Hello,

We mould plastic parts for garden tools and assemble the tools too. Our dealers keep asking for a robotic lawn mower for large gardens, up to 5,000 m², whose owners won't bury a boundary wire. We want to build 10,000 a year, at a factory cost below 900 euros.

These gardens have old trees, roots, wet grass and slopes of up to 40%. The mower should get round the whole lawn within four days, working by day only. It should cut at least 250 mm wide. The owner sets the cutting height from a phone, between 35 and 75 mm.

It must run for two hours on the 18 V, 13 Ah pack that we already buy: 76 × 87 × 104 mm, 1.6 kg, with its contacts on top and a keying groove, 6 mm wide and 4 mm deep, down the middle of one 76 mm side. It backs onto our existing charging station, whose two contacts stand 98 mm above the ground and 28 mm apart and give 4.3 A.

One person has to lift it into a car, so 20 kg is the limit. Our carton takes 850 × 600 × 400 mm (length, width, height).

It stays outdoors from spring to autumn, in sun and rain, and people will hose it down: IP56, please. It must meet IEC 60335-2-107. It has to notice when it touches something or is lifted. Its front and its stop control must survive a push of 200 N.

About our works: the largest part that our presses take is 800 × 600 mm. We have no paint shop, and assembly is by hand, with ordinary screwdrivers. Metal parts and electronics we buy in.

Please send us a complete design that we can tool up for.

Kind regards

## Design

**What the garden asks for**

- Energy: 18 V × 13 Ah = 234 Wh, so two hours leave 117 W on average.
- Area: 0.25 m of new swath × 0.4 m/s × 7,200 s = 720 m² a charge. 5,000 m² takes seven charges of 2 h work and 13 / 4.3 = 3 h charging: 35 h, or three days of 12 h.
- Slope: at 17 kg and 40%, gravity pulls with 17 × 9.81 × 0.37 = 62 N. With 15 N for soft ground, each of two driven wheels of 118 mm radius needs 77 / 2 × 0.118 = 4.5 N m.
- Collision: ½ × 17 × 0.6² = 3.1 J at full speed.

**Choices that set the layout**

| Question | Chosen | Rejected, and why |
|---|---|---|
| Finding the way | 360° lidar with cameras | Satellite positioning alone: the trees hide the sky |
| Drive | Two large front wheels, two rear casters | Four driven wheels: two more gearmotors (2.1 kg) and about 1 kg of larger wheels bring 17 kg to 20 kg, and cost too much |
| Casters | At the rear | In front, 96 mm casters would meet roots before the 236 mm wheels do |
| Cut | One disc with a 280 mm cut | A 400 mm cut with the same 115 mm of cover on each side makes the mower 630 mm wide |
| Cutting motor | Stands up through the hull's floor | Under the floor, at a 75 mm cut with 10 mm of float, its top is at 227 mm. The floor, now at 124 mm, rises by 103 mm and the mower from 338 to 441 mm |

A square lawn of 5,000 m² has sides of 71 m. From its middle the edges are 35 m away, within the lidar's 40 m. The corners are 50 m away, and from one side the far edge is 71 m: there it must steer by nearer things, which is to be tested. The lidar stands on the spine, where nothing hides its view.

**Driving**

Each wheel has a bought 40 W brushless gearmotor, rated at 5.5 N m against the 4.5 N m needed, with a 12 N m peak. At 48 rpm the mower does 0.6 m/s. The gear's own bearings carry the 12 mm shaft, so we build no axle; the supplier must confirm them for 83 N at 45 mm from the gear's face, plus knocks. A moulded flange holds the gear to the hull and seals the shaft. A 10 mm hexagon drives the rim and one M6 screw holds it.

The soft tread has three staggered rows of 30 studs, 8 mm high. It is moulded onto the rim, which saves gluing by hand.

**A cutting head that gives way**

Five small blades swing on screws at 113 mm radius, so a blade that hits a stone folds back. At 2,800 rpm the tips run at 41 m/s. The motor drives the disc directly, without belt or gear. Its 0.35 N m is 103 W at the shaft at full load, and 7 A × 18 V = 126 W from the battery, so the two hours rest on grass that needs less than this on average: lidar, computing module, cameras, blower and the disc's brake already take 20 W.

Braked by the motor's windings alone, the disc would need an estimated 2.3 s to stand still, and about 6 s if the supply fails; the standard allows 2 s. So the motor carries a spring brake of 0.5 N m, which 3 W hold off. With or without supply, it stops the disc in about 0.0021 kg m² × 293 rad/s / 0.5 N m = 1.2 s.

The head hangs on two parallel arms, 120 mm long, which keep the disc level. They lie level at the 30 mm cut and rise toward the front above it, so a root that pushes the head back also lifts it. Arms that fell toward the front would drive it into the ground.

An M8 × 1.25 screw moves a nut, on which the head only rests. It can therefore ride up from any setting to a 95 mm cut. The screw's lead angle is about 3°, so it holds without a brake. Its gearmotor gives 120 N at the nut, for a head of about 2 kg.

A barrier round the disc reaches 6 mm below the blades. Its front is a comb with gaps under 10 mm, whose sloping teeth lift the head over roots.

**One dry room**

Motors, main board and most of the wiring share a tub with one lid. A 4.2 mm foam seal is squeezed to 3 mm between them, with all 16 lid screws outside it. A rubber bellows closes the gap round the moving motor. Screw bosses are blind. Seven leads enter through keyed M12 sockets, so shell and lid come off without cutting a cable. The battery has its own hatch below, close to the drive axle, where its weight helps the grip.

**Touch, lift and stop**

The bumper slides 21 mm on two rods. Its springs yield from 16 N and reach 124 N: (16 + 124) / 2 × 0.021 = 1.5 J. The wheels must brake away the other half: 1.6 J / 0.017 m = 94 N, which wet grass may not give. If so, the mower must slow to 0.4 m/s near obstacles, where the springs take all 1.4 J. Magnets on the bumper leave Hall switches inside the tub after 4 mm, so no cable pierces the wall, and a lost magnet reads as a bump.

The caster stems drop 6 mm when the tail is lifted, which is sensed in the same way. The stop button lands on the shell after 6 mm, before its switch reaches the end of its 8 mm, so a blow doesn't load the switch. The switch has two normally closed contacts.

**Pieces and how they are made**

At 10,000 a year moulds pay, and they give bosses, ribs and snaps that would otherwise be handwork. With no paint shop, most of the outside is self-coloured ASA, which stands sunlight.

| Pieces | Material | Process, and what it asks |
|---|---|---|
| Top shell, nose, apron, bumper, plinth, pod | ASA | Moulded; walls mostly 2.2 to 3 mm, draft |
| Skirt, grass barrier | PP | Moulded; tough against knocks; skirt in a UV-stabilised grade |
| Tub, lid, hatch, rims | PP-GF30 | Moulded; slides for the tub's motor pads |
| Flanges, caster forks, arms, lift tower, motor cup, disc | PA6-GF30 | Moulded; bores of arms and motor cup reamed |
| Motor plate, heat spreader | aluminium A380 | Die-cast; threads tapped |
| Disc hub | aluminium 6061-T6 | Turned in one chucking |
| Blades | stainless 420 | Stamped, hardened, ground on both edges |
| Pins, stems, bumper rods | stainless 304 | Cold-headed |
| Bellows | EPDM | Moulded |

One pin serves all four arm pivots and both caster axles. One 3.9 × 13 mm thread-forming screw holds most housings.

**Assembly and service**

1. Sensors, skirt, casters and drive motors go onto the tub.
2. Bellows, lift, cutting head and arms follow, then barrier, disc and main board.
3. Nose and bumper go on as one unit.
4. The lid comes with lidar, computing module and sockets, and closes the tub.
5. The shell is plugged in and screwed on from below; battery and wheels come last.

The owner changes a blade by undoing one screw. Six screws free the battery hatch.

**Check against the brief**

| Target | Verdict |
|---|---|
| 850 × 600 × 400 mm | Met: about 730 × 510 × 338 |
| 20 kg | Met: 17 kg |
| Cut 250 mm wide, 35 to 75 mm high, set by phone | Width and heights met: 280 mm; 30 to 85 mm, motor-driven; the phone's app is still to be written |
| 5,000 m² in four days | To be tested; three days by calculation |
| No boundary wire; trees and roots | To be tested; the software that finds the way is still to be written |
| Two hours a charge | To be tested; needs a mean of 117 W or less |
| 40% slope | Torque met, 5.5 against 4.5 N m; grip on wet grass to be tested |
| Battery, charging station | Sizes met: bay 77.6 × 88.6 × 106.6 mm for the pack's 76 × 87 × 104; charging contacts 98 mm high, 28 mm apart. Where the contacts lie on the pack's top is assumed: please send its drawing |
| IP56, IEC 60335-2-107 | Standard missed as drawn: a lifted nose doesn't stop the disc; IP56, the disc's stopping time and the rest to be tested |
| Notices touch and lifting | Missed in part: a lifted nose isn't sensed; the rest to be tested |
| 200 N on front and stop control | To be tested |
| Press size, no painting | Met: largest part about 700 × 510 mm; self-coloured |
| Hand assembly with screwdrivers | Missed in part: also needs hexagon keys, spanners, drills, reamers, a tap, a broach, glue, a press, heat for the inserts, potting, and a welder for the caster wheels. Can your line take these on, or should a subcontractor do the machining, gluing, pressing, inserts, potting and welding on your mouldings, at a higher price? We can look for cross-head screws to spare the hexagon keys, but the panel nuts still need a spanner. |
| 900 euros | Not costed: bought units, moulds and hours have to be priced before release; served by two-wheel drive, a direct-driven disc, moulded housings and shared pins and screws |

Weak spots that stay open:

- Uphill, weight moves from the driven wheels to the casters. Even with none on the casters, 40% takes a friction of 77 / 155 = 0.5; any weight on them raises that. If the studs don't grip well enough on wet grass, they must be deeper or the front heavier.
- About 115 mm beside the blades stays uncut along a wall. Will your customers trim that by hand? If not, the disc must move to one side.
- A lifted nose isn't sensed: only the casters report lifting. The drive motors must hang in sprung mounts that drop when a wheel leaves the ground, and so switch off the disc; how such a mount stays watertight has to be worked out.
- The disc's stopping time of 1.2 s is only calculated. This is the first thing to test against the standard, with and without supply.

The model that follows doesn't have the sprung wheel mounts. Please don't release the mower for tooling until they are drawn, and both they and the disc's brake are tested: without them, someone who lifts the nose can reach moving blades.

design.py (build123d, millimetres) builds the pieces and their assembly, and ends with product, the parts list, where each made piece names the folder of its shop programs. Part 1 of 4:

FILE: design.py
"""Wire-free robotic lawn mower for 5,000 m2: two driven front wheels, two casters, one floating disc of five blades."""

import functools
import math

from build123d import *


X, Y, Z = Vector(1, 0, 0), Vector(0, 1, 0), Vector(0, 0, 1)
SIDES = (1, -1)
ADD, CUT, KEEP = Mode.ADD, Mode.SUBTRACT, Mode.INTERSECT


def facing(point, way):
    """A place whose z points that way; for a screw, from the face under its head toward the driver."""
    return Plane(point, x_dir=Y if abs(way.X) > 0.5 else X, z_dir=way).location


def pairs(points, way=Z):
    """Places on the left and on the right."""
    return [facing((s * x, y, z), way) for x, y, z in points for s in SIDES]


def around(radius, count, z, start=0, way=Z):
    return [Rot(0, 0, start + 360 * k / count) * facing((radius, 0, z), way) for k in range(count)]


def within(frames, places):
    return [frame * place for frame in frames for place in places]


# ---- General
WALL = 3
DRAFT = 1.5
SEAM = 0.3  # between outer panels
SCREW = dict(d=3.9, length=13, head=7.4, high=3.2, boss=8.5, pilot=3.1, clear=4.5)
SMALL = dict(d=2.9, length=9.5, head=5.5, high=2.4, boss=6.2, pilot=2.3, clear=3.3)
SHORT = dict(SMALL, length=6.5)
PEG_D = 5  # the pegs that place lid and skirt on the tub
BOARD = 1.6
GASKET, GASKET_GAP = 3, 2  # sponge, squeezed by a third
MAGNET_D, MAGNET_H = 6, 3
RING_WAVE, RING_GRIP = 1, 0.02  # a tolerance ring's height, and how far it is drawn into its bearing
SEAL_WASHER, M4_WASHER = (4.1, 7.2, 1), (4.3, 9, 0.8)  # bore, outside and thickness
PIN_D, PIN_GRIP, PIN_BORE, PIN_GROOVE = 6, 56, 6.2, (5, 0.75)
ARM_BUSH, CASTER_BUSH, BUSH_FIT = (6, 8, 5), (10, 12, 10), (0.02, 0.05)  # bore, outside and length; how much larger each is drawn

# ---- Drive wheels; a wheel's own z points outward from the middle of its tread
WHEEL_R, TRACK = 118, 430
AXLE_Z = WHEEL_R
TYRE_R, TYRE_HALF, RIM_R, RIM_HALF = 110, 26, 106.5, 27
STUDS, STUD_ROWS, STUD_ROOT = 30, (-17, 0, 17), 8.2
STUD_TIP = 2.8
WEB_Z, HUB_Z, SHAFT_D, SHAFT_HEX, HUB_HEX, SHAFT_RAMP = 20, -23, 12, 10, 10.08, 2
SPOKES, COVER_R, COVER_Z, VANE_Z, CAP_R, CAP_SEAT = 5, RIM_R - WALL - 0.7, 30, 34, 27, 36
CAP_CATCH, CAP_FINGER = 23.2, 10
VANE = [(-15, 29), (15, 29), (51, 73), (32, 82), (10, 85), (-22, 55), (-35, 55)]
WHEELS = [facing((s * TRACK / 2, 0, AXLE_Z), X * s) * Rot(0, 0, 90 - 90 * s) for s in SIDES]
COVER_SCREWS = around(70, SPOKES, WEB_Z - WALL - 2, 90, -Z)

# ---- Drive motors; their own z points outward from the gear's face
GEAR_X, GEAR_D, GEAR_LENGTH, PAD_BORE, FLANGE_T = 170, 42, 122, 46, 4
MOTORS = [facing((s * GEAR_X, 0, AXLE_Z), X * s) for s in SIDES]
GEAR_SCREWS = around(17.5, 4, FLANGE_T)
FLANGE_SCREWS = around(34, 4, FLANGE_T, 45)

# ---- Outer skin
ARCH_R = 130
FOOT_Z = 90
# One row for each station from the nose round to the tail: foot (x, y), then chamfer, middle crease, flank and shoulder (x, y, z).
HULL = [
    [(0, -140), (0, -191, 148), (0, -200, 185), (0, -190, 206), (0, -180, 227)],
    [(45, -140), (45, -191, 148), (45, -200, 185), (45, -190, 206), (45, -180, 227)],
    [(72, -140), (80, -191, 148), (80, -200, 185), (80, -190, 206), (80, -180, 227)],
    [(88, -139), (100, -190, 148), (102, -199, 185), (102, -189, 206), (101, -179, 227)],
    [(98, -134), (113, -186, 148), (117, -195, 187), (116, -185, 207), (115, -175, 227)],
    [(118, -125), (136, -164, 160), (141, -175, 202), (138, -166, 218), (135, -157, 235)],
    [(164, -112), (176, -127, 196), (180, -131, 226), (174, -122, 239), (168, -114, 252)],
    [(208, -68), (211, -73, 228), (214, -76, 250), (207, -67, 258), (199, -59, 267)],
    [(241, -20), (237, -21, 242), (235, -22, 267), (225, -16, 271), (214, -10, 275)],
    [(248, 25), (244, 26, 236), (242, 28, 270), (230, 36, 273), (216, 45, 277)],
    [(248, 80), (244, 82, 195), (241, 85, 236), (229, 92, 256), (213, 100, 268)],
    [(247, 122), (245, 122, 120), (241, 126, 170), (225, 140, 222), (205, 150, 254)],
    [(256, 150), (255, 150, 100), (250, 153, 128), (224, 182, 205), (202, 195, 243)],
    [(256, 200), (255, 200, 100), (250, 202, 129), (222, 230, 202), (200, 240, 238)],
    [(255, 280), (254, 280, 102), (249, 280, 136), (221, 285, 203), (197, 290, 237)],
    [(244, 365), (243, 365, 112), (238, 363, 148), (212, 357, 208), (183, 350, 240)],
    [(205, 445), (204, 444, 118), (200, 440, 152), (180, 425, 212), (156, 400, 242)],
    [(172, 497), (171, 496, 120), (168, 490, 153), (152, 468, 213), (134, 434, 243)],
    [(110, 501), (110, 500, 120), (110, 494, 153), (105, 472, 213), (95, 438, 243)],
    [(0, 501), (0, 500, 120), (0, 494, 153), (0, 472, 213), (0, 438, 244)],
]
# Sections of the top: y, crown z, then x and z of the spine's crease, the valley and the shoulder.
DECK = [
    (-215, 206, 122, 204, 155, 203, 205, 205),
    (-168, 234, 110, 230, 150, 228, 205, 231),
    (-123, 259, 97, 251, 140, 243, 205, 251),
    (-78, 279, 88, 269, 138, 255, 205, 263),
    (-35, 292, 82, 283, 138, 263, 210, 271),
    (8, 298, 83, 292, 140, 268, 215, 275),
    (55, 298, 90, 293, 144, 268, 215, 275),
    (115, 292, 98, 285, 148, 261, 210, 264),
    (180, 283, 105, 273, 152, 250, 203, 247),
    (255, 272, 114, 259, 156, 240, 198, 238),
    (330, 260, 125, 250, 160, 240, 198, 239),
    (410, 248, 138, 243, 170, 241, 200, 241),
    (510, 233, 160, 231, 182, 230, 205, 230),
]
# Edges of the panels as seen from the side, (y, z).
NOSE_SEAM = [(-193, 188), (-175, 204), (-131, 229), (-76, 252), (-22, 268), (-2, 271)]
NOSE_EDGE = [(-172, 136), (-146, 169), (-126, 189), (-90, 216)]
SKIRT_SEAM = [(118, 150), (136, 117), (160, 108), (205, 108), (270, 114), (335, 124), (410, 131), (520, 133)]
WING_EDGE = [(219, 2), (217.5, -22), (214, -40), (207.5, -60), (196.5, -85), (180, -100)]  # x and y of the wings' blunt inner edges, under the shell
GILLS = [(y, 243 + (y - 20) * 0.08) for y in range(4, 29, 6)]  # y and x of the short grooves over each wheel
APRON = [
    (52, [(0, -174), (60, -174), (108, -174), (124, -171), (152, -151), (173, -132), (177, -112), (179, -60), (181, 0)]),
    (80, [(0, -182), (60, -182), (110, -182), (127, -179), (157, -155), (178, -133), (181, -114), (183, -60), (185, 0)]),
    (112, [(0, -174), (60, -174), (112, -174), (131, -171), (162, -152), (180, -136), (182, -114), (184, -60), (186, 0)]),
    (150, [(0, -166), (60, -166), (100, -166), (120, -161), (150, -144), (177, -124), (181, -106), (184, -60), (186, 0)]),
    (230, [(0, -149), (50, -149), (85, -149), (105, -143), (134, -126), (166, -98), (178, -80), (182, -50), (185, 0)]),
]
APRON_TOP = [(-260, 161), (-156, 163), (-118, 200), (-80, 222), (-68, 222)]
SKIRT = [(0, 40), (120, 40), (240, 40), (243, 90), (244, 122), (253, 150), (254, 200), (253, 280), (242, 365), (203, 444), (170, 495), (110, 499), (0, 499)]
SKIRT_Z, SKIRT_RINGS = 52, [(66, -7), (122, 0), (150, 2)]  # z and how far the plan grows there
NOTCHES = [(254, y, 0) for y in range(160, 281, 24)] + [(250, 304, 7), (246, 328, 11), (240, 351, 15), (232, 374, 20), (223, 396, 25), (212, 418, 27), (201, 439, 29), (189, 460, 34)]  # x, y, turn
NOTCH_W, NOTCH_Z = 11, 73
BLADE_WALL = [(66, 167), (73, 60), (122, 60), (126, 122), (119, 167)]
SKIRT_DRAIN = Pos(0, 412, 121)
TAIL_GAP = (130, 72)  # half width and height of the raised rear edge
SLOT_HALF, SLOT_Z, SLOT_FLOOR = 123, (101, 127), -146
BADGE = Plane((0, -190.5, 205), x_dir=X, z_dir=(0, -21, 10)).location
CAMERA = facing((0, -186, 167), -Y)

# ---- Bumper
BUMPER = [(0, -231), (60, -231), (120, -231), (178, -226), (222, -207), (238, -190), (243, -183), (253, -160), (262, -138), (130, -120), (0, -120)]
BUMPER_CHAMFER = (17, 17, 17, 17, 16, 12, 6, 4, 4, 4, 4)  # it runs out into the raised tips
BUMPER_BACK = [(117, -201), (172, -197), (212, -181), (234, -158), (275, -166)]
BUMPER_Z, BUMPER_WALL, GATE_LAND = (96, 108, 117.5), 2.8, 94.8
BUMPER_TRAVEL = 21  # it trips after 4; springs and brakes take the mower's 3 J at 0.6 m/s in the rest
NICKS = [(24, -231, 0), (73, -231, 0), (122, -230, 2.5), (171, -224.7, 12), (204, -214.2, 24)]  # x, y, turn
ROD_X, ROD_Z, ROD_D, ROD_Y = 100, 108, 8, (BUMPER_BACK[0][1] + WALL, -125.5)
SLEEVE, SLEEVE_BORE = ((18, 14.2), (17.4, 13.6)), ((9.6, 8.25), (12.2, 8.65))  # width and height in front and behind: the bar can yaw by 5 degrees
RODS, ROD_SEATS = (pairs([(ROD_X, y, ROD_Z)], Y) for y in ROD_Y[::-1])
CARRIER_SCREW = facing((0, ROD_Y[0], ROD_Z), Y)
CARRIER_Z, CARRIER_BACK, CARRIER_HALF = (102.4, 114.3, 125.4), SLOT_FLOOR - BUMPER_TRAVEL, 121  # foot, underside of the shelf and top; its back plate fills the upper half of the slot
SHELF_RISE = 0.4  # its draft
FINGER_X, FINGER_Z, FINGER, FINGER_MAGNET = 104, 118.8, (12.8, 4.6), 8  # two fingers carry the magnets under the tub
BUMP_MAGNETS = pairs([(FINGER_X, -90, FINGER_Z - MAGNET_H / 2)])

# ---- Fittings on the shell
LIDAR_Y, LIDAR_Z, LIDAR_SIDE, DOME_D, HEIGHT = 11, 277, 65, 48, 338
PLINTH_FLOOR, PLINTH_TOP, PLINTH_FLARE, VENTS, VENT_W = 276, 310, (4.5, 2.5), 12, 2
PLINTH = [((0, -82, 283), (0, -74)), ((55, -43, 288), (36, -32)), ((55, 62, 297), (38, 56)), ((0, 100, 296), (0, 84))]  # foot and top of each corner
POD_Y, POD_FLOOR, POD_Z, FOOT_HALF, FOOT_BACK = (-190, -171, -143), 231, 259, 22, -148
POD = [(47, 245, 273, 8), (53, 243, 284, 15), (47, 257, 277, 7)]  # half width, bottom, top and corner at each POD_Y
WINDOW, LENSES, POD_HOLE = (74, 14), (-29, -9, 16, 29), 15  # the plug of its lead passes the hole in its foot
RAIN_Y, RAIN_Z = -103, 275
RAIN_PINS = pairs([(4.5, RAIN_Y, RAIN_Z)])
KEYPAD = Pos(0, 229, 271) * Rot(-8.8, 0, 0)
PANEL, PANEL_T, KEY_BOARD_Z = [(0, -118), (60, -80), (60, 84), (0, 120)], 2.5, -7
KEYS, KEY_D, LAMP, KEY_BOARD = [(s * 12, y) for y in (59, 80) for s in SIDES], 12, (0, 45), ((-32, 32), (40, 94))
SHELL_SPRUE, KEYPAD_DRAIN, DRAIN_D = KEYPAD * Pos(0, -95, -PANEL_T), KEYPAD * Pos(0, 118.5, -PANEL_T), 8  # the drain lies at the pocket's lowest point
POT_Z, POT_PLAY = -11.6, 0.2  # the resin over the keypad's board
STOP = Pos(0, 384, 233)
STOP_SIZE = (70, 46)
STOP_POSTS, STOP_TRAVEL, STOP_SEAT, STOP_STEM, STOP_GUIDE, STOP_TIP = 22, 6, 14, 8.6, (-9, 14), -10.5
STOP_DRAINS = pairs([(28, s * 15, 0) for s in SIDES])
DOCK, DOCK_OVAL, DOCK_WALL = facing((0, 496, 98), Vector(0, 8, -1).normalized()), (50, 20), 2.2  # the oval recess round the charging contacts
CONTACTS, CONTACT_HOLE = [DOCK * Pos(s * 14, 0, DOCK_WALL - WALL) for s in SIDES], 4.9
STUDS_INSIDE = [place * Pos(0, 0, -DOCK_WALL) * Rot(180, 0, 0) for place in CONTACTS]
THIN_NUT, LUG_T, WAVE_GAP = 2.5, 0.8, 0.6  # the terminal is squeezed between two nuts, with no plastic in the stack
LUGS = [place * Pos(0, 0, 1 + THIN_NUT) for place in STUDS_INSIDE]
MAIN_SWITCH, ROCKER = facing((-60, 470, TAIL_GAP[1]), -Z), (19.2, 13)  # under the tail, with its panel hole

# ---- Chassis tub and lid
TUB_HALF, TUB_Y, TUB_R = 150, (-112, 400), 35
TUB_ROOM = [(TUB_HALF + 2, TUB_Y[0] - 4), (TUB_HALF + 9, 0)]  # what the apron's floor leaves open
TUB_Z, FLOOR_Z, RIM_Z, LID_Z, STEP_Y = 65, 124, 180, 183, 27
BOSS_Z = FLOOR_Z + 14
EAR_X, EAR_Z = 163, 168
ROOF_Z, HUMP_HALF, SEAT_Z = 215, 90, 250
HUMP, HUMP_DRAFT = [(-102, 200), (-94, 240), (-56, SEAT_Z), (66, SEAT_Z), (68, 264), (140, 264), (225, 259), (282, 246), (348, 222), (350, 200)], 2
BAY_Y, BATTERY, BATTERY_Z = -45, (76, 87, 104), 68
BAY_TOP = BATTERY_Z + BATTERY[2] + 2.6
BATTERY_PADS = pairs([(24, BAY_Y - 10, BATTERY_Z + BATTERY[2])], -Z)
BATTERY_POLES, POLE_BLOCK = Pos(0, BAY_Y + 20, BAY_TOP), (12, 6)  # half sizes of the contact block
RIBS, LANE = (60, 150, 235, 315), (119, 142)  # y of the cross ribs; x and z of the cables' way through them
MAIN_Z, MAIN_BOARD = 188, ((-85, 85), (-88, 68))
# A Hall switch conducts while its magnet is near, 7 or less away. Bumper and casters take their magnets away to signal, so that a lost magnet or a broken wire stops the mower.
# The switches are unipolar, so all five magnets stand south pole up, the lift's too, which lies above its board.
HALL_BOARD, HALL_SENSOR, HALL_PLUG, HALL_PEG, HALL_BOSS, ANTENNA_BOSS = (20, 26), -10, 8.5, 6.5, 3, 7
FENDER_X, ISLAND = 180, (200, 446, 100)  # the island is the room under the skirt's deck: half width, rear end, corner
RECESS = ((89, 116), (-130, -60.5), 122.4)  # the room for a bumper's rod and finger under the tub's nose: x, y and ceiling
# Each lead that enters the sealed room has a keyed socket in a side of the lid's hump: side and y
SOCKET_Z, BARREL, BARREL_DEPTH, PLUG_LENGTH = 232, 12, 14, 38
SOCKETS = {name: facing((s * (HUMP_HALF + 0.7), y, SOCKET_Z), X.rotate(Axis.Y, -HUMP_DRAFT if s > 0 else 180 + HUMP_DRAFT)) for name, (s, y) in
           {"fan": (1, -5), "lidar": (1, 25), "rain": (1, 130), "camera": (-1, -5), "pod": (-1, 25), "keypad": (-1, 215), "tail": (1, 255)}.items()}
STOP_SWITCH, SWITCH_DEPTH, PLUNGER = Pos(0, STOP.position.Y, ROOF_Z - 5), 24, (-1, 7)  # its plunger stands 1 pressed, and opens the contacts 2 further on
CABLE_D, WIRE_D = 4, 2.4
FAN = Pos(0, -66, SEAT_Z + 5)
VENT = Pos(-115, 200, ROOF_Z)
ANTENNAS = pairs([(125, 105, ROOF_Z - WALL - ANTENNA_BOSS)], -Z)
SPREADER = Pos(0, LIDAR_Y, SEAT_Z + GASKET_GAP)
PORT = (90, 70)
# Half width (x), half length (y) and corner of the gaskets
HATCH_GASKET = dict(outer=(47.5, 53, 9), inner=(BATTERY[0] / 2 + 2.3, BATTERY[1] / 2 + 2.3, 5))
SPREADER_GASKET = dict(outer=(PORT[0] / 2 + 7, PORT[1] / 2 + 6.5, 9), inner=(PORT[0] / 2 + 1, PORT[1] / 2 + 1, 5))

# ---- Cutting head; its own z starts at the blades
CUT_HEIGHT, CUT_RANGE, CUT_WIDTH, SPINDLE_Y = 70, (30, 85), 280, 175
HEAD = Pos(0, SPINDLE_Y, CUT_HEIGHT)
BLADES, BLADE_R, BLADE, BLADE_EYE, BLADE_BEVEL = 5, 113, (35, 18, 0.8), 6.3, 20
BLADE_REACH = math.sqrt((CUT_WIDTH / 2) ** 2 - (BLADE[1] / 2) ** 2) - BLADE_R
PIVOTS = around(BLADE_R, BLADES, 0, 90)
DISC_R, DISC_Z, HUB_FACE = 122, 1.4, 11
# The barrier's rim reaches 6 below the blades all round; in front it is a comb with gaps under 10, whose teeth are ramps that lift the head
GUARD_R, GUARD_FOOT, GUARD_EAVE, GUARD_Z, GUARD_TOP, GUARD_BORE = CUT_WIDTH / 2 + 3.3, -6, 10, 20, 29, 45
TEETH, TOOTH_PITCH, TOOTH_RUN = 19, 12, 12.4
BITE = (150, 13.3)  # radius at the floor and slope of the tub's room for the comb
PLATE_Z, PLATE_R, PLATE_LAND, FINS, LIP = 22, 44, 51.5, 24, 2
CUP_Z, CUP_FLOOR, CUP_SPLIT, CUP_TOP, LUG_REACH, SPINDLE_FACE, SPINDLE_D = PLATE_Z + WALL + LIP, 4, 132, 146, 62.5, 36, 8
DISC_SCREWS = around(15, 4, HUB_FACE - WALL, 45, -Z)
HUB_SCREW = facing((8.5, 0, 18.5), X)
SPINDLE_SCREWS = around(19, 4, PLATE_Z, 45, -Z)
CUP_SCREWS = around(26, 4, CUP_Z + CUP_FLOOR, 22.5)
GUARD_SCREWS, GUARD_EAR = around(50, 4, GUARD_Z - WALL, 67.5, -Z), 6.5
WELL_R, WELL_Z, FOLDS, FOLD_WALL, FOLD_BEND = 59, 147, 7, 1, 1
FOLD_NECKS, FOLD_OUT, FOLD_IN = (39, 49), 12.5, 4  # radii at cup and well, and how far outside and inside them the flanks would meet
BEAD = (30.4, 32.6, 1.4)  # radii and height of the bead on the bellows' lower lip
WELL, BELLOWS, BELLOWS_H = Pos(0, SPINDLE_Y, WELL_Z + LIP), HEAD * Pos(0, 0, CUP_Z - LIP), WELL_Z - CUT_HEIGHT - CUP_Z + LIP
RING_SCREWS = around(70, 4, WALL, 45)
RING_OUTLINE = [(*tuple(around(r, 8, 0)[k].position)[:2], corner) for k, (r, corner) in enumerate([(66.5, 20), (80, 10)] * 4)]  # x, y, radius
RING_BORE = 2 * (WELL_R - 6)
# The arms lie level at the lowest cut and rise toward the front above it, so that the head always gives way upward and back
ARM, ARM_GAP, EAR_Y, EAR_LOW, EAR_HALF, LEVEL_AT = 120, 30, 80, 107, 22, CUT_RANGE[0]
TOP_HEIGHT = FLOOR_Z - GUARD_TOP  # the barrier's ribs meet the tub
arm_angle = lambda height: math.degrees(math.asin((height - LEVEL_AT) / ARM))
PIVOT_Y = SPINDLE_Y + EAR_Y + ARM * math.cos(math.radians(arm_angle(CUT_HEIGHT)))
*FIXED_PINS, SPRING_PIN = [(0, PIVOT_Y, LEVEL_AT + EAR_LOW + k * ARM_GAP) for k in (0, 1, 2)]
HEAD_PINS = [(0, SPINDLE_Y + EAR_Y, CUT_HEIGHT + EAR_LOW + k * ARM_GAP) for k in (0, 1)]
ARM_EYES = [facing((s * (EAR_HALF + 0.5), y, 0), X * s) for y in (0, -ARM) for s in SIDES]
BRACKET = Pos(0, PIVOT_Y, FLOOR_Z + WALL)
BRACKET_SCREWS = pairs([(35, -12, WALL), (35, 16, WALL)])

# ---- Lift; its own z starts on the tub's bosses
LIFT_Y, LEAD, GUIDE_X, HOME_X, TOWER_H, PAD_Y, PAD_H = 95, 1.25, -18, 17, 97, 28, 3
LIFT = Pos(0, LIFT_Y, BOSS_Z)
NUT = Pos(0, LIFT_Y, CUT_HEIGHT + CUP_SPLIT - PAD_H)
CAN_Y = -4  # the motor's can; the screws under it stand to either side
TOWER_SCREWS = [Pos(x, y, WALL) for x, ys in ((-41, (-10, 9)), (51, (CAN_Y - 16.5, CAN_Y + 16.5))) for y in ys]
LIFT_MOTOR_SCREWS = [facing((x, s * 9, TOWER_H - WALL), -Z) for x in (-9, 24) for s in SIDES]
LIFT_SET_SCREW = facing((0, 6.5, 87), Y)
THRUST_Z, NUT_H = -9, 18
NUT_SEAT, NUT_STOP = (height + CUP_SPLIT - PAD_H - BOSS_Z - below for height, below in zip(CUT_RANGE, (NUT_H, 0)))  # the nut's two stops

# ---- Casters; their own z starts on the ground
CASTER_X, CASTER_Y, TRAIL, CASTER_R, CASTER_HALF = 108, 366, 25, 48, 21
CASTERS = pairs([(CASTER_X, CASTER_Y, 0)])
CASTER_AXLE = facing((0, TRAIL, CASTER_R), X)
CASTER_AXLES = [facing((s * CASTER_X, CASTER_Y + TRAIL, CASTER_R), X * s) for s in SIDES]
CROWN_Z, STEM_D, STEM_TOP, CASTER_DROP, SHROUD_Z, DOME_Z = 99, 10, 169.5, 6, 113, 174
BUSH_Z = (123, 156)  # the faces of the two bushes' flanges
CLIP_Z, STEM_GROOVE = BUSH_Z[1] + CASTER_DROP, (8, 1.05)
DROP_SEAT = CLIP_Z + 2  # over the clip and its shim
HOUSING_SCREWS = pairs([(11, s * 25, FLOOR_Z - WALL) for s in SIDES], -Z)

# ---- Screws between the large pieces
LID_SCREWS = pairs([(EAR_X, y, LID_Z + WALL) for y in (-75, 38, 135, 232, 330)] + [(60, TUB_Y[0] - 13, LID_Z + WALL)] + [(x, TUB_Y[1] + 13, LID_Z + WALL) for x in (35, 112)])
FOOT_SCREWS = pairs([(EAR_X, s * 54, EAR_Z - WALL) for s in SIDES], -Z)
DECK_SCREWS = pairs([(138, y, FLOOR_Z - WALL) for y in (168, 250, 330)] + [(58, 387, FLOOR_Z - WALL)], -Z)
LID_PEGS, DECK_PEGS = [Pos(EAR_X, y, LID_Z) for y in (85, 355)], pairs([(138, 210, FLOOR_Z)], -Z)  # the second of each stands in a slot
TOWER_TOPS = pairs([(180, 165, 232), (178, 280, 218), (75, 428, 224)], -Z)
ARCH_SCREWS = pairs([(195, -14, 251), (198, 30, 251)], -Z)
APRON_SCREWS = pairs([(126, -86, TUB_Z - WALL), (100, BAY_Y, TUB_Z - WALL)], -Z)
NOSE_SCREWS = pairs([(x, -165, 153) for x in (45, 88)], Y)
WING_SCREWS = pairs([(221, -7, 258)], Y)
HATCH_SCREWS = pairs([(53, BAY_Y + y, TUB_Z - GASKET_GAP - WALL) for y in (-40, 0, 40)], -Z)
SPREADER_SCREWS = pairs([(58, s * 28, WALL) for s in SIDES]) + [Pos(0, s * 47, WALL) for s in SIDES]
LIDAR_SCREWS = pairs([(27, s * 27, 3) for s in SIDES])
FAN_SCREWS = pairs([(24, 0, WALL)])
COMPUTER_SCREWS = pairs([(36, s * 26, -2.5) for s in SIDES], -Z)
PLINTH_SCREWS = pairs([(20, y, PLINTH_FLOOR - WALL) for y in (-38, 58)], -Z)
POD_FOOT_SCREWS = pairs([(12, -160, POD_FLOOR - WALL)], -Z)
POD_SCREWS = pairs([(40, POD_Y[1] + 3, POD_Z + 2)], Y)
CAMERA_SCREWS = pairs([(20, 0, -2)], -Z)
KEY_SCREWS = pairs([(27, y, KEY_BOARD_Z - BOARD) for y in (46, 88)], -Z)
STOP_SCREWS = pairs([(STOP_POSTS, 0, -WALL - 0.8)], -Z)
MAIN_POSTS = [(s * x, y) for x, y in ((72, -78), (75, 46)) for s in SIDES]
MAIN_HOLES = MAIN_POSTS + [(s * 28, -16) for s in SIDES]
MAIN_SCREWS = [Pos(x, y, MAIN_Z + BOARD) for x, y in MAIN_HOLES]
BUMP_HALLS = [Pos(s * (FINGER_X - HALL_SENSOR), BUMP_MAGNETS[0].position.Y - 2, RECESS[2] + WALL + HALL_BOSS) * Rot(0, 0, -90 * s) for s in SIDES]
CASTER_HALLS = pairs([(CASTER_X, CASTER_Y - HALL_SENSOR, DOME_Z + HALL_BOSS)])
HOME_HALL = LIFT * Pos(HOME_X - HALL_SENSOR, 0, 8.8) * Rot(0, 0, -90)
HALL_SCREW = Pos(0, 0, BOARD)
HALLS = BUMP_HALLS + CASTER_HALLS + [HOME_HALL]
# The middle of each plug on the main board
PLUGS = {
    "battery": (-34, -77), "charger": (52, -77), "main switch": (62.5, -77), "computer": (44, -58), "right motor": (-50, 45), "cutting motor": (0, 45), "left motor": (50, 45),
    "left bumper": (78, -63), "left caster": (78, -52), "home": (78, -41), "lift motor": (78, -27), "rain": (78, -13),
    "right bumper": (-78, -63), "right caster": (-78, -52), "stop": (-78, -41), "keypad": (-78, -25),
}
KEY_LEAD = (0, 91)


# ---- Sketches and plain solids
def outline(points, plane=Plane.XY, radius=0):
    face = Face(Wire.make_polygon(points))
    face = face if face.normal_at().Z > 0 else Face(Wire.make_polygon(points[::-1]))
    return plane * (face.fillet_2d(radius, face.vertices()) if radius else face)


def section(points):
    """Half a section, (r, z), to revolve about z."""
    return outline(points, Plane.XZ)


def pad(xs, ys, z=0, radius=0):
    return outline([(xs[0], ys[0]), (xs[1], ys[0]), (xs[1], ys[1]), (xs[0], ys[1])], Plane.XY.offset(z), radius)


def span(half, middle=0):
    return middle - half, middle + half


def wider(ends, by):
    return ends[0] - by, ends[1] + by


def slope(degrees):
    return math.tan(math.radians(degrees))


def block(xs, ys, zs, radius=0, draft=DRAFT):
    """A box that has these sizes at zs[0] and narrows by its draft toward zs[1]."""
    less = abs(zs[1] - zs[0]) * slope(draft)
    far = pad(wider(xs, -less), wider(ys, -less), zs[1], radius and max(radius - less, 0.3))
    return Solid.make_loft([pad(xs, ys, zs[0], radius).outer_wire(), far.outer_wire()], ruled=True)


def cone(d, z0, z1, draft=DRAFT):
    """A round post of diameter d at z0 that narrows by its draft toward z1."""
    return Solid.revolve(section([(0, z0), (d / 2, z0), (d / 2 - abs(z1 - z0) * slope(draft), z1), (0, z1)]), 360, Axis.Z)


def rod(d, z0, z1):
    return cone(d, z0, z1, 0)


def whole(half):
    """A closed outline from its half at positive x."""
    return list(half) + [(-p[0], *p[1:]) for p in half[::-1] if p[0]]


def grown(points, by):
    """A closed, anticlockwise outline moved outward."""
    points = [Vector(p[0], p[1]) for p in points]
    outs = [(b - a).cross(Z).normalized() for a, b in zip(points, points[1:] + points[:1])]
    return [tuple(p + (m + n) / (1 + m.dot(n)) * by)[:2] for p, m, n in zip(points, outs[-1:] + outs, outs)]


def prism(points, zs, draft=DRAFT):
    """An outline at zs[0] that narrows by its draft toward zs[1]."""
    far = grown(points, -abs(zs[1] - zs[0]) * slope(draft))
    return Solid.make_loft([Wire.make_polygon([(p[0], p[1], z) for p in shape]) for shape, z in zip((points, far), zs)], ruled=True)


def across(before, curve=(), after=(), xs=(-330, 330)):
    """A side view (y, z) drawn across the mower: straight through before, smooth through curve, straight through after."""
    lift = lambda points: [Vector(xs[0], y, z) for y, z in points]
    corners = lift([*curve[-1:], *after, *before, *(curve[:1] or before[:1])])
    edges = [Edge.make_line(a, b) for a, b in zip(corners, corners[1:])] + ([Edge.make_spline(lift(curve))] if curve else [])
    return Solid.extrude(Face(Wire(edges)), X * (xs[1] - xs[0]))


def raised(points, by):
    return [(y, z + by) for y, z in points]


def put(shape, places, mode=ADD):
    add([place * shape for place in places], mode=mode)


def bosses(screws, grip, height, size=SCREW):
    """Bosses that begin where the screws leave the piece that they hold, and widen toward their root."""
    return [place * cone(size["boss"], -grip, -grip - height, -1) for place in screws]


def pilots(screws, grip, size=SCREW, depth=1):
    put(cone(size["pilot"], -grip + 0.5, -size["length"] - depth, 0.6), screws, CUT)


def holes(screws, grip, d=SCREW["clear"]):
    put(rod(d, 0.5, -grip - 0.5), screws, CUT)


def hall_seats(boards, height, size=SMALL):
    """A boss that stays blind beyond the wall, and a peg that clocks the board."""
    screws = within(boards, [HALL_SCREW])
    add(bosses(screws, BOARD, height + 1, size))
    put(cone(size["boss"], -height - 1, min(-size["length"] - 1, -height - 1.5), 1), boards)
    put(block((0, HALL_PEG + 2), span(1.6), (0, -height - 1), 1.2, -0.6) + Pos(HALL_PEG, 0) * cone(3, -0.5, BOARD + 0.8, 2), boards)
    pilots(screws, BOARD, size, 0.6)


def peg():
    return Solid.revolve(section([(0, -WALL), (PEG_D / 2 + 0.06, -WALL), (PEG_D / 2 - 0.05, 4), (PEG_D / 2 - 1, 6.5), (0, 6.5)]), 360, Axis.Z)


def peg_holes(pegs, way):
    """A round hole for the first peg, and for the second a slot that runs along x (0) or y (1)."""
    half = PEG_D / 2 + 0.2
    add(pegs[0] * rod(2 * half, -0.5, WALL + 0.5), mode=CUT)
    add(pegs[1] * block(span(half + 1.2 * (1 - way)), span(half + 1.2 * way), (-0.5, WALL + 0.5), 2, 0), mode=CUT)


def ellipses(sizes, zs):
    return Solid.make_loft([Pos(0, 0, z) * Wire.make_ellipse(wide / 2, high / 2) for z, (wide, high) in zip(zs, sizes)], ruled=True)


# ---- The skin: smooth rings round the mower, joined by straight bands
def ring(half):
    knots = [0] * 3 + list(range(len(half) - 2)) + [len(half) - 3] * 3
    return Wire([Edge.make_bspline([(s * p.X, p.Y, p.Z) for p in half][::s], knots, 3) for s in SIDES])


def banded(rings, inset=0):
    """The solid through these rings, or the one that lies a wall further in. The first and last ring are level."""
    moved = []
    for i, row in enumerate(rings):
        moved.append([])
        for k, p in enumerate(row):
            along = row[k + 1] - row[k - 1] if p.X else X * (-1 if k else 1)
            outs = [along.cross(b[k] - a[k]).normalized() for a, b in zip(rings[max(i - 1, 0):i + 1], rings[max(i, 1):i + 2])]
            out = (outs[0] + outs[-1]) / (1 + outs[0].dot(outs[-1]))
            if len(outs) == 1:
                out = Vector(out.X, out.Y) / (out.X**2 + out.Y**2)
            q = p - out * inset
            moved[-1].append(Vector(q.X if p.X else 0, q.Y, q.Z))
    return Solid.make_loft([ring(row) for row in moved], ruled=True)


def level(half, z, by=0):
    return [Vector(x if p[0] else 0, y, z) for p, (x, y) in zip(half, grown(whole(half), by))]


@functools.cache
def hull(inset=0):
    rings = [[Vector(*row[0], FOOT_Z) for row in HULL]] + [[Vector(row[i]) for row in HULL] for i in (1, 2, 3)]
    rings.append([Vector(row[4]) + (Vector(row[4]) - Vector(row[3])).normalized() * 14 for row in HULL])
    rings.append([Vector(p.X, p.Y, HEIGHT) for p in rings[-1]])
    return banded(rings, inset)


@functools.cache
def deck(inset=0):
    wires = []
    for k, (y, crown, *rest) in enumerate(DECK):
        a, b = DECK[max(k - 1, 0)], DECK[min(k + 1, len(DECK) - 1)]
        drop = inset * math.hypot(1, (b[1] - a[1]) / (b[0] - a[0]))
        sides = [[Vector(s * x, y, z - drop) for x, z in [*zip(rest[::2], rest[1::2]), (280, rest[-1] + 2)]] for s in SIDES]
        feet = [Vector(side[-1].X, y, 40) for side in sides]
        spine = Edge.make_spline([sides[1][0], (0, y, crown - drop), sides[0][0]])
        valleys = [Edge.make_spline(side, parameters=[0, 1, 2, 3.2]) for side in sides]
        wires.append(Wire([spine, valleys[0], Edge.make_line(sides[0][-1], feet[0]), Edge.make_line(*feet), Edge.make_line(feet[1], sides[1][-1]), valleys[1]]))
    return Solid.make_loft(wires)


def arch(more=0, xs=(-330, 330)):
    """The room of the drive wheels: round, and opening downward behind them."""
    r, lean = ARCH_R + more, math.radians(4)
    at = lambda y, z: Vector(xs[0], y, AXLE_Z + z)
    front, back = at(-r * math.cos(0.8), -r * math.sin(0.8)), at(r * math.cos(lean), r * math.sin(lean))
    corners = [back, back + Vector(0, 125 * math.tan(lean), -125), Vector(xs[0], front.Y, back.Z - 125), front]
    edges = [Edge.make_three_point_arc(front, at(0, r), back)] + [Edge.make_line(a, b) for a, b in zip(corners, corners[1:])]
    return Solid.extrude(Face(Wire(edges)), X * (xs[1] - xs[0]))


def under_nose_seam(by=0):
    return across([(-330, -20), (-330, NOSE_SEAM[0][1] + by)], [(y, z + by) for y, z in NOSE_SEAM[:-1]] + [(NOSE_SEAM[-1][0] + by, NOSE_SEAM[-1][1] + by)], [(10 + by, -20)])


def under_skirt_seam(by=0):
    return across([(0, -20), (0, SKIRT_SEAM[0][1] + by)], raised(SKIRT_SEAM, by), [(620, SKIRT_SEAM[-1][1] + by), (620, -20)])


# ---- Outer panels
def plinth_foot(by=0):
    return grown(whole([foot[:2] for foot, top in PLINTH]), by)


@functools.cache
def shell_body(inset=0):
    """The top of the mower as a solid, with the pockets of pod, plinth, keypad and stop button."""
    stop = [span(size / 2 + 0.6 + inset) for size in STOP_SIZE]
    with BuildPart() as body:
        add(hull(inset))
        add(deck(inset), mode=KEEP)
        add(Pos(0, RAIN_Y) * cone(20 - 2 * inset, RAIN_Z - inset, 250, -12))
        add(block(span(FOOT_HALF + 2 + inset), (-210, FOOT_BACK + 1.5 + inset), (POD_FLOOR - inset, 290), 3 + inset, -3), mode=CUT)
        add(prism(plinth_foot(0.4 + inset), (PLINTH_FLOOR - inset, 320), -DRAFT), mode=CUT)
        add(KEYPAD * prism(grown(whole(PANEL), 0.4 + inset * 0.6), (-PANEL_T - inset, 14), -28), mode=CUT)
        add(STOP * block(*stop, (-inset, 40), 8 + inset, -1), mode=CUT)
    return body.part


def shell_moulding():
    screws = TOWER_TOPS + ARCH_SCREWS
    window = [(KEYPAD * Pos(0, y, -4)).position.Y for y in wider(KEY_BOARD[1], 4)]
    with BuildPart() as shell:
        add(shell_body())
        add(shell_body(WALL), mode=CUT)
        for below in (under_nose_seam() - hull(2 * WALL), arch(), under_skirt_seam()):
            add(below, mode=CUT)
        add(shell_body(WALL / 2).intersect(Compound(bosses(screws, WALL, 30))).solids())
        pilots(screws, WALL, depth=3)
        put(prism([(-0.9, 0), (0.6, -2), (0.6, 2)], (238, 274), 0), [Pos(s * x, y) * Rot(0, 0, 90 - 90 * s) for y, x in GILLS for s in SIDES], CUT)
        # Ways for the lidar, the keypad's board, the pod's cable and the stop button's posts
        extrude(pad(span(37), span(37, LIDAR_Y), PLINTH_FLOOR + 1, 6), -6, mode=CUT)
        extrude(pad(wider(KEY_BOARD[0], 3), window, 270, 4), -30, mode=CUT)
        add(Pos(0, -160, POD_FLOOR) * rod(POD_HOLE, 1, -6), mode=CUT)
        put(rod(6.6, 1, -5), [STOP * Pos(s * STOP_POSTS, 0) for s in SIDES], CUT)
        add([STOP * cone(13.5, -1, end, 1) for end in STOP_GUIDE])  # a long, greased guide, so that a blow on a corner slides the button too
        add(STOP * cone(STOP_STEM + 0.4, STOP_GUIDE[0] - 1, STOP_GUIDE[1] + 1, -0.6), mode=CUT)
        # Drains of the stop button's and the keypad's pockets
        put(rod(DRAIN_D, 1, -5), within([STOP], STOP_DRAINS), CUT)
        add(Pos(KEYPAD_DRAIN.position) * cone(6, -5, 10, -1), mode=CUT)
        holes(PLINTH_SCREWS + POD_FOOT_SCREWS, WALL)
        put(rod(2.92, 1, -5), RAIN_PINS, CUT)
    return shell.part


def make_top_shell():
    with BuildPart() as shell:
        add(shell_moulding())
        add(Pos(SHELL_SPRUE.position) * rod(DRAIN_D, 2, -6), mode=CUT)  # the sprue is drilled out under the keypad
    return shell.part


def between_wings():
    return prism(whole(WING_EDGE), (238, 280), 0)


def make_nose_panel():
    with BuildPart() as nose:
        add(hull())
        add(hull(WALL), mode=CUT)
        add(between_wings(), mode=CUT)
        add(hull(WALL / 2).intersect(Compound([place * cone(7.8, -WALL, -50, -0.6) for place in WING_SCREWS])).solids())  # the wings' tips are screwed to the wheel arches
        add(under_nose_seam(-SEAM), mode=KEEP)
        add(across([(-330, 0), (-330, NOSE_EDGE[0][1] - 2)], NOSE_EDGE, [(-60, NOSE_EDGE[-1][1] + 6), (40, 0)]), mode=CUT)
        add(arch(), mode=CUT)
        posts = bosses(NOSE_SCREWS, WALL, 35) + bosses(within([CAMERA], CAMERA_SCREWS), 2, 20, SMALL)
        add(hull(WALL / 2).intersect(Compound(posts)).solids())
        # The camera's port, widest in the wall, with a ledge for its glass
        add(CAMERA * Solid.make_loft([Pos(0, 0, z) * Rot(lean, 0, 0) * Wire.make_circle(d / 2) for z, lean, d in ((0, 0, 22.4), (8, 14, 24), (13.5, 0, 22.8))], ruled=True))
        add(CAMERA * Solid.make_loft([Pos(0, 0, z) * Rot(lean, 0, 0) * Wire.make_circle(d / 2) for z, lean, d in ((9, 13.7, 32), (11.3, 7, 22))], ruled=True))  # its blend into the nose
        add(CAMERA * Solid.revolve(section([(0, -1), (8.2, -1), (8, 9), (9.1, 9), (9.4, 15), (0, 15)]), 360, Axis.Z), mode=CUT)
        pilots(NOSE_SCREWS, WALL, depth=11)
        pilots(WING_SCREWS, WALL, depth=22)
        pilots(within([CAMERA], CAMERA_SCREWS), 2, SMALL, 0.6)
    return nose.part


@functools.cache
def apron_body(inset=0):
    floor = TUB_Z - WALL + inset
    slot = facing((0, SLOT_FLOOR, sum(SLOT_Z) / 2), -Y)
    with BuildPart() as body:
        add(banded([[Vector(x, y, z) for x, y in [*plan, (100, 0), (0, 0)]] for z, plan in APRON], inset))
        add(across([(-260, 0), (-260, floor + 2.2), (-116, floor), (30, floor - 1.5), (30, 0)]), mode=CUT)
        add(slot * block(span(SLOT_HALF - 0.6 + inset), span((SLOT_Z[1] - SLOT_Z[0]) / 2 - 0.6 + inset), (-inset, 50), 5 + inset, -DRAFT), mode=CUT)
    return body.part


def make_apron():
    with BuildPart() as apron:
        add(apron_body())
        add(apron_body(WALL), mode=CUT)
        add(across([*APRON_TOP, (APRON_TOP[-1][0], 0), (50, 0), (50, 300), (-260, 300)]), mode=CUT)
        extrude(outline(whole(TUB_ROOM), Plane.XY.offset(50)), 30, mode=CUT)
        # Two tabs reach under the tub; sleeves guide the bumper's rods, and two tubes pass its blows to the tub
        for s in SIDES:
            extrude(outline([(s * 64, -122), (s * 150, -122), (s * 112, BAY_Y + 10), (s * 88, BAY_Y + 10)], Plane.XY.offset(TUB_Z)), -WALL)
        holes(APRON_SCREWS, WALL)
        sleeve = ROD_Y[1] - SLOT_FLOOR
        put(ellipses(SLEEVE, (1 - sleeve, 0)), RODS)
        put(ellipses(SLEEVE_BORE, (-sleeve - 0.5, 0.5)), RODS, CUT)
        put(block(span(FINGER[0] / 2 + 2.8), span(FINGER[1] / 2 + 0.7), (-1, WALL + 1), 1, 0), pairs([(FINGER_X, SLOT_FLOOR, FINGER_Z + 0.2)], Y), CUT)
        struts, reach = pairs([(45, SLOT_FLOOR + WALL, 114)], Y), TUB_Y[0] + 0.6 - SLOT_FLOOR - WALL
        put(cone(16, -1, reach, 1) - cone(10, 0, reach + 1, -1), struts)
        put(rod(13, 2.6, 0) + cone(13, 0, -WALL, 5), NOSE_SCREWS)
        put(cone(8.6, 0, 8, -3), NOSE_SCREWS, CUT)
        holes(NOSE_SCREWS, WALL)
    return apron.part


@functools.cache
def skirt_body(inset=0):
    rings = [level(SKIRT, SKIRT_Z - 7, -22)] + [level(SKIRT, z, by) for z, by in SKIRT_RINGS]
    with BuildPart() as body:
        add(banded(rings, inset))
        extrude(pad(span(300), (0, 600), SKIRT_Z + inset), -30, mode=CUT)
        add(block(span(TAIL_GAP[0] + inset), (400, 560), (TAIL_GAP[1] + inset, 40), 0, -15), mode=CUT)
        add(arch(inset), mode=CUT)
    return body.part


def island(more=0):
    half, back, corner = ISLAND
    return block(span(half + more), (-50, back + more), (FLOOR_Z - WALL + more, 30), corner + more, -DRAFT)


def tower(top, more=0):
    """The hollow of a tower that carries a screw up to the shell."""
    return top * cone(11 + 2 * more, -more, top.position.Z - FLOOR_Z + WALL + (1 if more < WALL - 0.6 else -1), -DRAFT)


def fender_side(side, more=0):
    """All that lies outboard of a wheel arch's inner wall, which leans for draft."""
    return outline([(side * x, z) for x, z in ((FENDER_X - more, 40), (FENDER_X + 4 - more, 280), (330, 280), (330, 40))], Plane.XZ.offset(-200))


def notches():
    return [Pos(s * x, y) * Rot(0, 0, s * turn) * block(span(15, s * -4), span(NOTCH_W / 2), (NOTCH_Z, 40), 0, -4) for x, y, turn in NOTCHES for s in SIDES]


def dock_recess(reach=2):
    with BuildSketch(Plane.XY.offset(DOCK_WALL - WALL)) as floor:
        SlotOverall(*DOCK_OVAL)
    return Solid.extrude(DOCK * floor.sketch.face(), Y * reach)


def skirt_moulding():
    recess = dock_recess()
    with BuildPart() as fenders:
        add(arch(WALL))
        put(cone(15, -WALL, 8, -5), ARCH_SCREWS)
        lug = block(span(6.5), (-WALL, 0), (0, 4.5), 0, 0.6) + block(span(6.5), (-WALL, 0), (0, -10), 0, -0.6)
        put(lug - block(span(SCREW["clear"] / 2), span(5), (-2.4, 6), 0, -1), [Pos(place.position) for place in WING_SCREWS])
        add(across([(-66, 300), (-66, EAR_Z - WALL), (66, EAR_Z - WALL), (126, FLOOR_Z - 12), (200, FLOOR_Z - 12), (200, 300)]), mode=KEEP)
        add(hull(WALL + 0.5), mode=KEEP)
        add([Solid.extrude(fender_side(s, WALL), Y * -400) for s in SIDES], mode=KEEP)
        add([Solid.extrude(fender_side(s), Y * -400) & arch() for s in SIDES], mode=CUT)
        put(cone(9, 0, 12, -3), ARCH_SCREWS, CUT)
    with BuildPart() as skirt:
        add(skirt_body())
        add(under_skirt_seam(-SEAM), mode=KEEP)
        add(skirt_body(WALL), mode=CUT)
        # Inner wall and deck under the tub
        add(island(WALL).intersect(skirt_body(WALL / 2)).solids())
        add(fenders.part)
        add(island(), mode=CUT)
        extrude(pad(span(130), (0, 378), FLOOR_Z + 1, 10), -6, mode=CUT)
        extrude(pad(span(43), (360, 392), FLOOR_Z + 1, 6), -6, mode=CUT)
        put(rod(66, FLOOR_Z + 1, FLOOR_Z - 5), CASTERS, CUT)
        # The arches' inner walls run down beside the blades
        add([(Solid.extrude(fender_side(s, WALL) - fender_side(s), Y * -400) & across(BLADE_WALL)) for s in SIDES])
        for place in FOOT_SCREWS:
            x, y, z = place.position
            extrude(pad(sorted(math.copysign(v, x) for v in (EAR_X - 7, FENDER_X + 1)), span(10, y), z), WALL)
        add([tower(top, WALL) for top in TOWER_TOPS])
        add([tower(top) for top in TOWER_TOPS], mode=CUT)
        put(cone(16, -1, -WALL - 4, 3), TOWER_TOPS)  # a funnel on each tower finds the shell's boss
        put(cone(SCREW["boss"] + 0.8, -WALL, -WALL - 5, -22), TOWER_TOPS, CUT)
        peg_holes(DECK_PEGS, 0)
        add([recess, MAIN_SWITCH * block(*(span(size / 2) for size in ROCKER), (1, -WALL - 1), 0, 0)], mode=CUT)
        holes(TOWER_TOPS + ARCH_SCREWS + DECK_SCREWS + FOOT_SCREWS, WALL)
        add(notches(), mode=CUT)
    return skirt.part


def make_skirt():
    with BuildPart() as skirt:
        add(skirt_moulding())
        put(rod(CONTACT_HOLE, 1, -10), CONTACTS, CUT)
        add(SKIRT_DRAIN * rod(DRAIN_D, -1, WALL + 1), mode=CUT)
    return skirt.part


@functools.cache
def bumper_body(inset=0):
    low, knee, top = BUMPER_Z
    chamfered = [level(BUMPER, top + 8, -by)[k] for k, by in enumerate(BUMPER_CHAMFER)]
    with BuildPart() as body:
        add(banded([level(BUMPER, low - 8), level(BUMPER, knee), chamfered], inset))
        add(across([(-240, low + inset), (-100, low - 2 + inset), (-100, top + 7 - inset), (-168, top + 5 - inset), (-188, top + 0.5 - inset), (-240, top - 1 - inset)]), mode=KEEP)
    return body.part


def make_bumper():
    with BuildPart() as bumper:
        add(bumper_body())
        add(bumper_body(BUMPER_WALL), mode=CUT)
        extrude(outline(whole([*BUMPER_BACK, (275, -100)]), Plane.XY.offset(80)), 60, mode=CUT)
        # Nicks across the upper chamfer
        nick = Rot(45, 0, 0) * prism([(-4, -3.5), (4, -3.5), (4, 20), (-4, 20)], (2.2, -1.1), 47)
        put(nick, [Pos(s * x, y, BUMPER_Z[1]) * Rot(0, 0, s * turn) for x, y, turn in NICKS for s in SIDES], CUT)
        # Land for the gate, and bosses for the guide rods and the carrier's screw
        extrude(pad(span(4), (BUMPER_BACK[0][1] - 3, BUMPER_BACK[0][1]), GATE_LAND), 2)
        post = cone(10.5, -WALL, -40, -0.6) + block(span(1.4), (-12, 0), (-WALL, -40), 0, -0.6)
        add(bumper_body(BUMPER_WALL / 2).intersect(Compound([seat * post for seat in ROD_SEATS] + bosses([CARRIER_SCREW], WALL, 37))).solids())
        put(cone(6, -WALL - 8, -WALL - 24, 1) + rod(6, 0, -WALL - 8), ROD_SEATS, CUT)
        pilots([CARRIER_SCREW], WALL, depth=15)
    return bumper.part


def carrier_moulding():
    """The dark shelf behind the bar; it slides in the apron's slot, whose upper half its back plate fills."""
    (half, front), top, (foot, under, crown) = BUMPER_BACK[0], BUMPER_Z[2], CARRIER_Z
    at = lambda y: facing((0, y, 0), Y) * Rot(0, 0, 180)  # its y is the height
    length = BUMP_MAGNETS[0].position.Y + 6 - CARRIER_BACK
    with BuildPart() as carrier:
        add(Solid.make_loft([(at(y) * pad(span(wide), (under + rise, top + rise))).outer_wire() for y, wide, rise in ((front, half, 0), (CARRIER_BACK, CARRIER_HALF - 0.3, SHELF_RISE))], ruled=True))
        add(at(front) * block(span(half - 2), (foot, under + 1.5), (0, WALL), 1, 0))
        add(at(CARRIER_BACK) * block(span(CARRIER_HALF), (under + 1, crown), (0, -WALL), 3.5, 0))
        # Three low bumps rise against the back plate; they are hollow beneath
        bumps = [at(CARRIER_BACK) * Pos(x, 0) for x in (-ROD_X, 0, ROD_X)]
        put(Pos(0, top - 1) * (ellipses(((12, 2), (22, 8.4)), (-22, 1 - WALL)) & block(span(12), (-1, 8), (-23, 0), 0, 0)), bumps)
        put(Pos(0, under) * ellipses(((10, 1), (18, 4.2)), (-18, 0.5)), bumps, CUT)
        put(block(span(FINGER[0] / 2), span(FINGER[1] / 2), (-1, length), 0, 0.55), pairs([(FINGER_X, CARRIER_BACK, FINGER_Z)], Y))
        holes(ROD_SEATS, WALL, 5.5)
        holes([CARRIER_SCREW], WALL)
    return carrier.part


def make_bumper_carrier():
    with BuildPart() as carrier:
        add(carrier_moulding())
        put(rod(FINGER_MAGNET + 0.1, -2, MAGNET_H + 2), BUMP_MAGNETS, CUT)
    return carrier.part


def make_badge():
    with BuildPart() as badge:
        extrude(outline([(-22, -17), (15, -17), (22, 17), (-15, 17)], radius=11), 1.2)
        chamfer(badge.faces().sort_by(Axis.Z)[-1].edges(), 0.5)
    return badge.part


# ---- Lidar plinth, camera pod, keypad and stop button
def plinth_rings(inset=0):
    """Floor, seam, the top of the flared foot, and top."""
    heights, (spread, rise) = [z for x, y, z in whole([foot for foot, top in PLINTH])], PLINTH_FLARE
    sloping = [[(*p, z + up - inset * 0.6) for p, z in zip(plinth_foot(-inset - less), heights)] for less, up in ((0.5, 0), (spread, rise))]
    top = grown(whole([top for foot, top in PLINTH]), -inset * 0.75)
    return [[(*p, PLINTH_FLOOR - inset) for p in plinth_foot(-inset)], *sloping, [(*p, PLINTH_TOP - inset) for p in top]]


def plinth_body(inset=0):
    return Solid.make_loft([Wire.make_polygon(points) for points in plinth_rings(inset)], ruled=True)


def plinth_vents(reach=2):
    """Slanted slots in the two front faces, which let the blower's air out past the lidar."""
    slots = []
    for side in SIDES:
        foot, top = ([Vector(side * x, y, z) for x, y, z in corners[:2]] for corners in plinth_rings()[2:])
        on = lambda u, v: (foot[0] * (1 - u) + foot[1] * u) * (1 - v) + (top[0] * (1 - u) + top[1] * u) * v + Y * 6
        along = (top[1] - top[0]).normalized() * VENT_W
        for k in range(VENTS):
            u, start = 0.17 + 0.064 * k, max(0.08, (k - 4) * 0.095)
            a, b = on(u - 0.11 * (1 - start), start), on(u, 0.84)
            slots.append(Solid.extrude(Face(Wire.make_polygon([a, a + along, b + along, b])), -Y * (6 + reach)))
    return slots

def make_plinth():
    with BuildPart() as plinth:
        add(plinth_body())
        add(plinth_body(2.5), mode=CUT)
        add(plinth_body(1.2).intersect(Compound(bosses(PLINTH_SCREWS, WALL, 35))).solids())
        pilots(PLINTH_SCREWS, WALL, depth=21)
        add(Pos(0, LIDAR_Y) * rod(DOME_D + 2.4, PLINTH_TOP + 1, PLINTH_TOP - 4), mode=CUT)
        add(plinth_vents(), mode=CUT)
    return plinth.part


def pod_rim(k, inset=0, shift=0):
    half, low, high, corner = POD[k]
    points = whole([(half - corner, low), (half, low + corner * 0.9), (half, high - corner * 0.8), (half - corner, high)])
    return outline(grown(points, -inset), Plane.XZ.offset(-POD_Y[k] - shift), 3 - inset * 0.6).outer_wire()


def pod_body(k, inset=0):
    """The face (0) or the housing (2), from its closed end to the seam."""
    return Solid.make_loft([pod_rim(k, inset * 0.75, inset * (1 - k)), pod_rim(1, inset * 1.05 + 0.02, 1.4 * (k - 1)), pod_rim(1, inset * 1.05)], ruled=True)


def make_pod_face():
    with BuildPart() as face:
        add(pod_body(0))
        add(pod_body(0, 2.2), mode=CUT)
        add(pod_body(0, 1).intersect(Compound(bosses(POD_SCREWS, WALL, 25, SMALL))).solids())
        pilots(POD_SCREWS, WALL, SMALL, 9)
        with BuildSketch(Plane.XZ.offset(-POD_Y[0] + 1)):
            with Locations((0, POD_Z)):
                SlotOverall(WINDOW[0] - 2, WINDOW[1])
        extrude(amount=-4, mode=CUT)
        with BuildSketch(Plane.XZ.offset(-POD_Y[0])):  # the window's mouth is chamfered
            with Locations((0, POD_Z)):
                SlotOverall(WINDOW[0] + 2, WINDOW[1] + 4)
        extrude(amount=-1.3, taper=58, mode=CUT)
        # Fine ribs on its brow
        brow = [Vector(0, POD_Y[k], POD[k][2]) for k in (0, 1)]
        rib = Solid.make_cylinder(0.6, (brow[1] - brow[0]).length - 3, Plane(brow[0] + (brow[1] - brow[0]).normalized() * 1.5 - Z * 0.2, z_dir=brow[1] - brow[0]))
        put(rib, [Pos(x, 0, 0) for x in range(-12, 13, 3)])
    return face.part


def pod_foot(inset=0):
    front, back = POD_Y[1] + inset, FOOT_BACK - inset
    points = [(-FOOT_HALF + inset, front), (FOOT_HALF - inset, front), (FOOT_HALF - 1 - inset, back), (-FOOT_HALF + 1 + inset, back)]
    return prism(points, (POD_FLOOR - inset, 270), 1 if inset else 0)


def make_pod_housing():
    with BuildPart() as housing:
        add(pod_foot())
        add(pod_foot(2.4), mode=CUT)
        add(bosses(POD_FOOT_SCREWS, WALL, 30))
        put(block(span(4.5), span(1.2), (0, 22), 0, 1), pairs([(POD[1][0] - 2.5, POD_Y[1], POD_Z + 10)], Y))  # a small fin on each side
        add(pod_body(2, 1), mode=CUT)
        add(pod_body(2) - pod_body(2, 2.2))
        pilots(POD_FOOT_SCREWS, WALL, depth=7)
        add(Pos(0, -160, POD_FLOOR) * cone(POD_HOLE + 0.3, 0, 28, 0.6), mode=CUT)
        # Wells for the two screws that close the pod
        add(pod_body(2, 1).intersect(Compound([place * cone(9.6, -2, 30, -1) for place in POD_SCREWS])).solids())
        put(cone(6.2, 0, 30, -1), POD_SCREWS, CUT)
        holes(POD_SCREWS, 2, SMALL["clear"])
    return housing.part


def make_pod_window():
    with BuildPart() as window:
        with BuildSketch():
            SlotOverall(WINDOW[0] - 1, WINDOW[1] + 3)
        extrude(amount=-1.5)
        with BuildSketch():
            SlotOverall(WINDOW[0] - 2.3, WINDOW[1] - 0.3)
        extrude(amount=0.8)
        put(cone(7, 0.5, 1, -30), [Pos(x, 0) for x in LENSES], CUT)  # a polished eye before each lens
    return window.part


def resin_room(z0, z1):
    grows = (KEY_BOARD_Z - z0) * slope(0.6) + POT_PLAY
    return block(*(wider(ends, grows) for ends in KEY_BOARD), (z0, z1), 2 + grows, -0.6)


def make_keypad_panel():
    with BuildPart() as panel:
        extrude(outline(whole(PANEL), radius=6), -PANEL_T)
        # The board lies on a ledge and four bosses, in a wall that holds its resin
        add(block(*(wider(ends, 1.6) for ends in KEY_BOARD), (1 - PANEL_T, POT_Z - 0.4), 3.5, 0.6))
        add(block(*(wider(ends, -0.6) for ends in KEY_BOARD), (-PANEL_T, POT_Z), 1.5, -0.6), mode=CUT)
        add(resin_room(KEY_BOARD_Z, POT_Z - 1), mode=CUT)
        add(bosses(KEY_SCREWS, BOARD, -KEY_BOARD_Z - 1, SHORT))
        pilots(KEY_SCREWS, BOARD, SHORT, 0.6)
        put(rod(KEY_D + 0.6, 1, -4), [Pos(*key) for key in KEYS], CUT)
        add(Pos(*LAMP) * rod(5.15, 1, -4), mode=CUT)
    return panel.part


def make_keymat():
    """Four keys on a sheet; its rim is squeezed by 12% between panel and board, and each key caps a switch 5 high."""
    with BuildPart() as mat:
        add(block(span(22), (50, 89), (-PANEL_T, KEY_BOARD_Z - 0.6), 4))
        add(block(span(20), (52, 87), (-PANEL_T - 1, KEY_BOARD_Z - 1), 2, -DRAFT), mode=CUT)
        put(cone(KEY_D, -PANEL_T, 0.8, 3), [Pos(*key) for key in KEYS])
        put(cone(9.6, -PANEL_T - 1, KEY_BOARD_Z + 5.3, 3), [Pos(*key) for key in KEYS], CUT)
    return mat.part


def make_light_guide():
    with BuildPart() as guide:
        revolve(section([(0, 0), (2.2, 0), (2.5, -0.3), (2.5, -PANEL_T), (3.5, -PANEL_T), (3.5, -PANEL_T - 1.2), (1.5, -PANEL_T - 1.2), (1.3, -1.2), (0, -1.2)]), Axis.Z)
    return guide.part


def stop_body(inset=0):
    xs, ys = (span(size / 2 - inset) for size in STOP_SIZE)
    top = lambda less, z: (Pos(0, 0, z) * Rot(-8, 0, 0) * pad(wider(xs, -less), wider(ys, -less), 0, max(7.5 - inset - less, 2))).outer_wire()
    return Solid.make_loft([pad(xs, ys, STOP_TRAVEL - inset, 7.5 - inset).outer_wire(), top(0.6, 19.5 - inset * 0.4), top(4 - inset * 0.4, 23 - inset)], ruled=True)


def make_stop_button():
    posts = pairs([(STOP_POSTS, 0, 0)])
    with BuildPart() as button:
        add(stop_body())
        add(stop_body(2.2), mode=CUT)
        # Ribs round the guide carry a blow to the rim
        rib = block(span(0.6, 8.6), span(STOP_SIZE[0] / 2), (STOP_SEAT - 1, 27), 0, -0.6)
        add(stop_body(1.1).intersect(Compound([rib + [Rot(0, 0, turn) * rib for turn in (90, 180, 270)]])).solids())
        # Two guide posts with seats for the springs, and a tube that presses the switch
        put(cone(5.7, -WALL, 22, -0.8), posts)
        for turn in (0, 90):
            put(Rot(0, 0, turn) * block(span(5), span(0.7), (STOP_SEAT, 21.8), 0, -1), posts)
        add(cone(STOP_STEM, STOP_TIP, 22, -0.6))
        add(cone(5.4, STOP_TIP, 20, 0.8), mode=CUT)
        pilots(STOP_SCREWS, 0.8, SMALL, 14)
    return button.part


# ---- Chassis
def tub_plan(more, z):
    return pad(span(TUB_HALF + more), wider(TUB_Y, more), z, TUB_R + more)


def bay(more=0):
    return block(span(BATTERY[0] / 2 + 0.8 + more), span(BATTERY[1] / 2 + 0.8 + more, BAY_Y), (BAY_TOP + more, 50), 4 + more, -1)
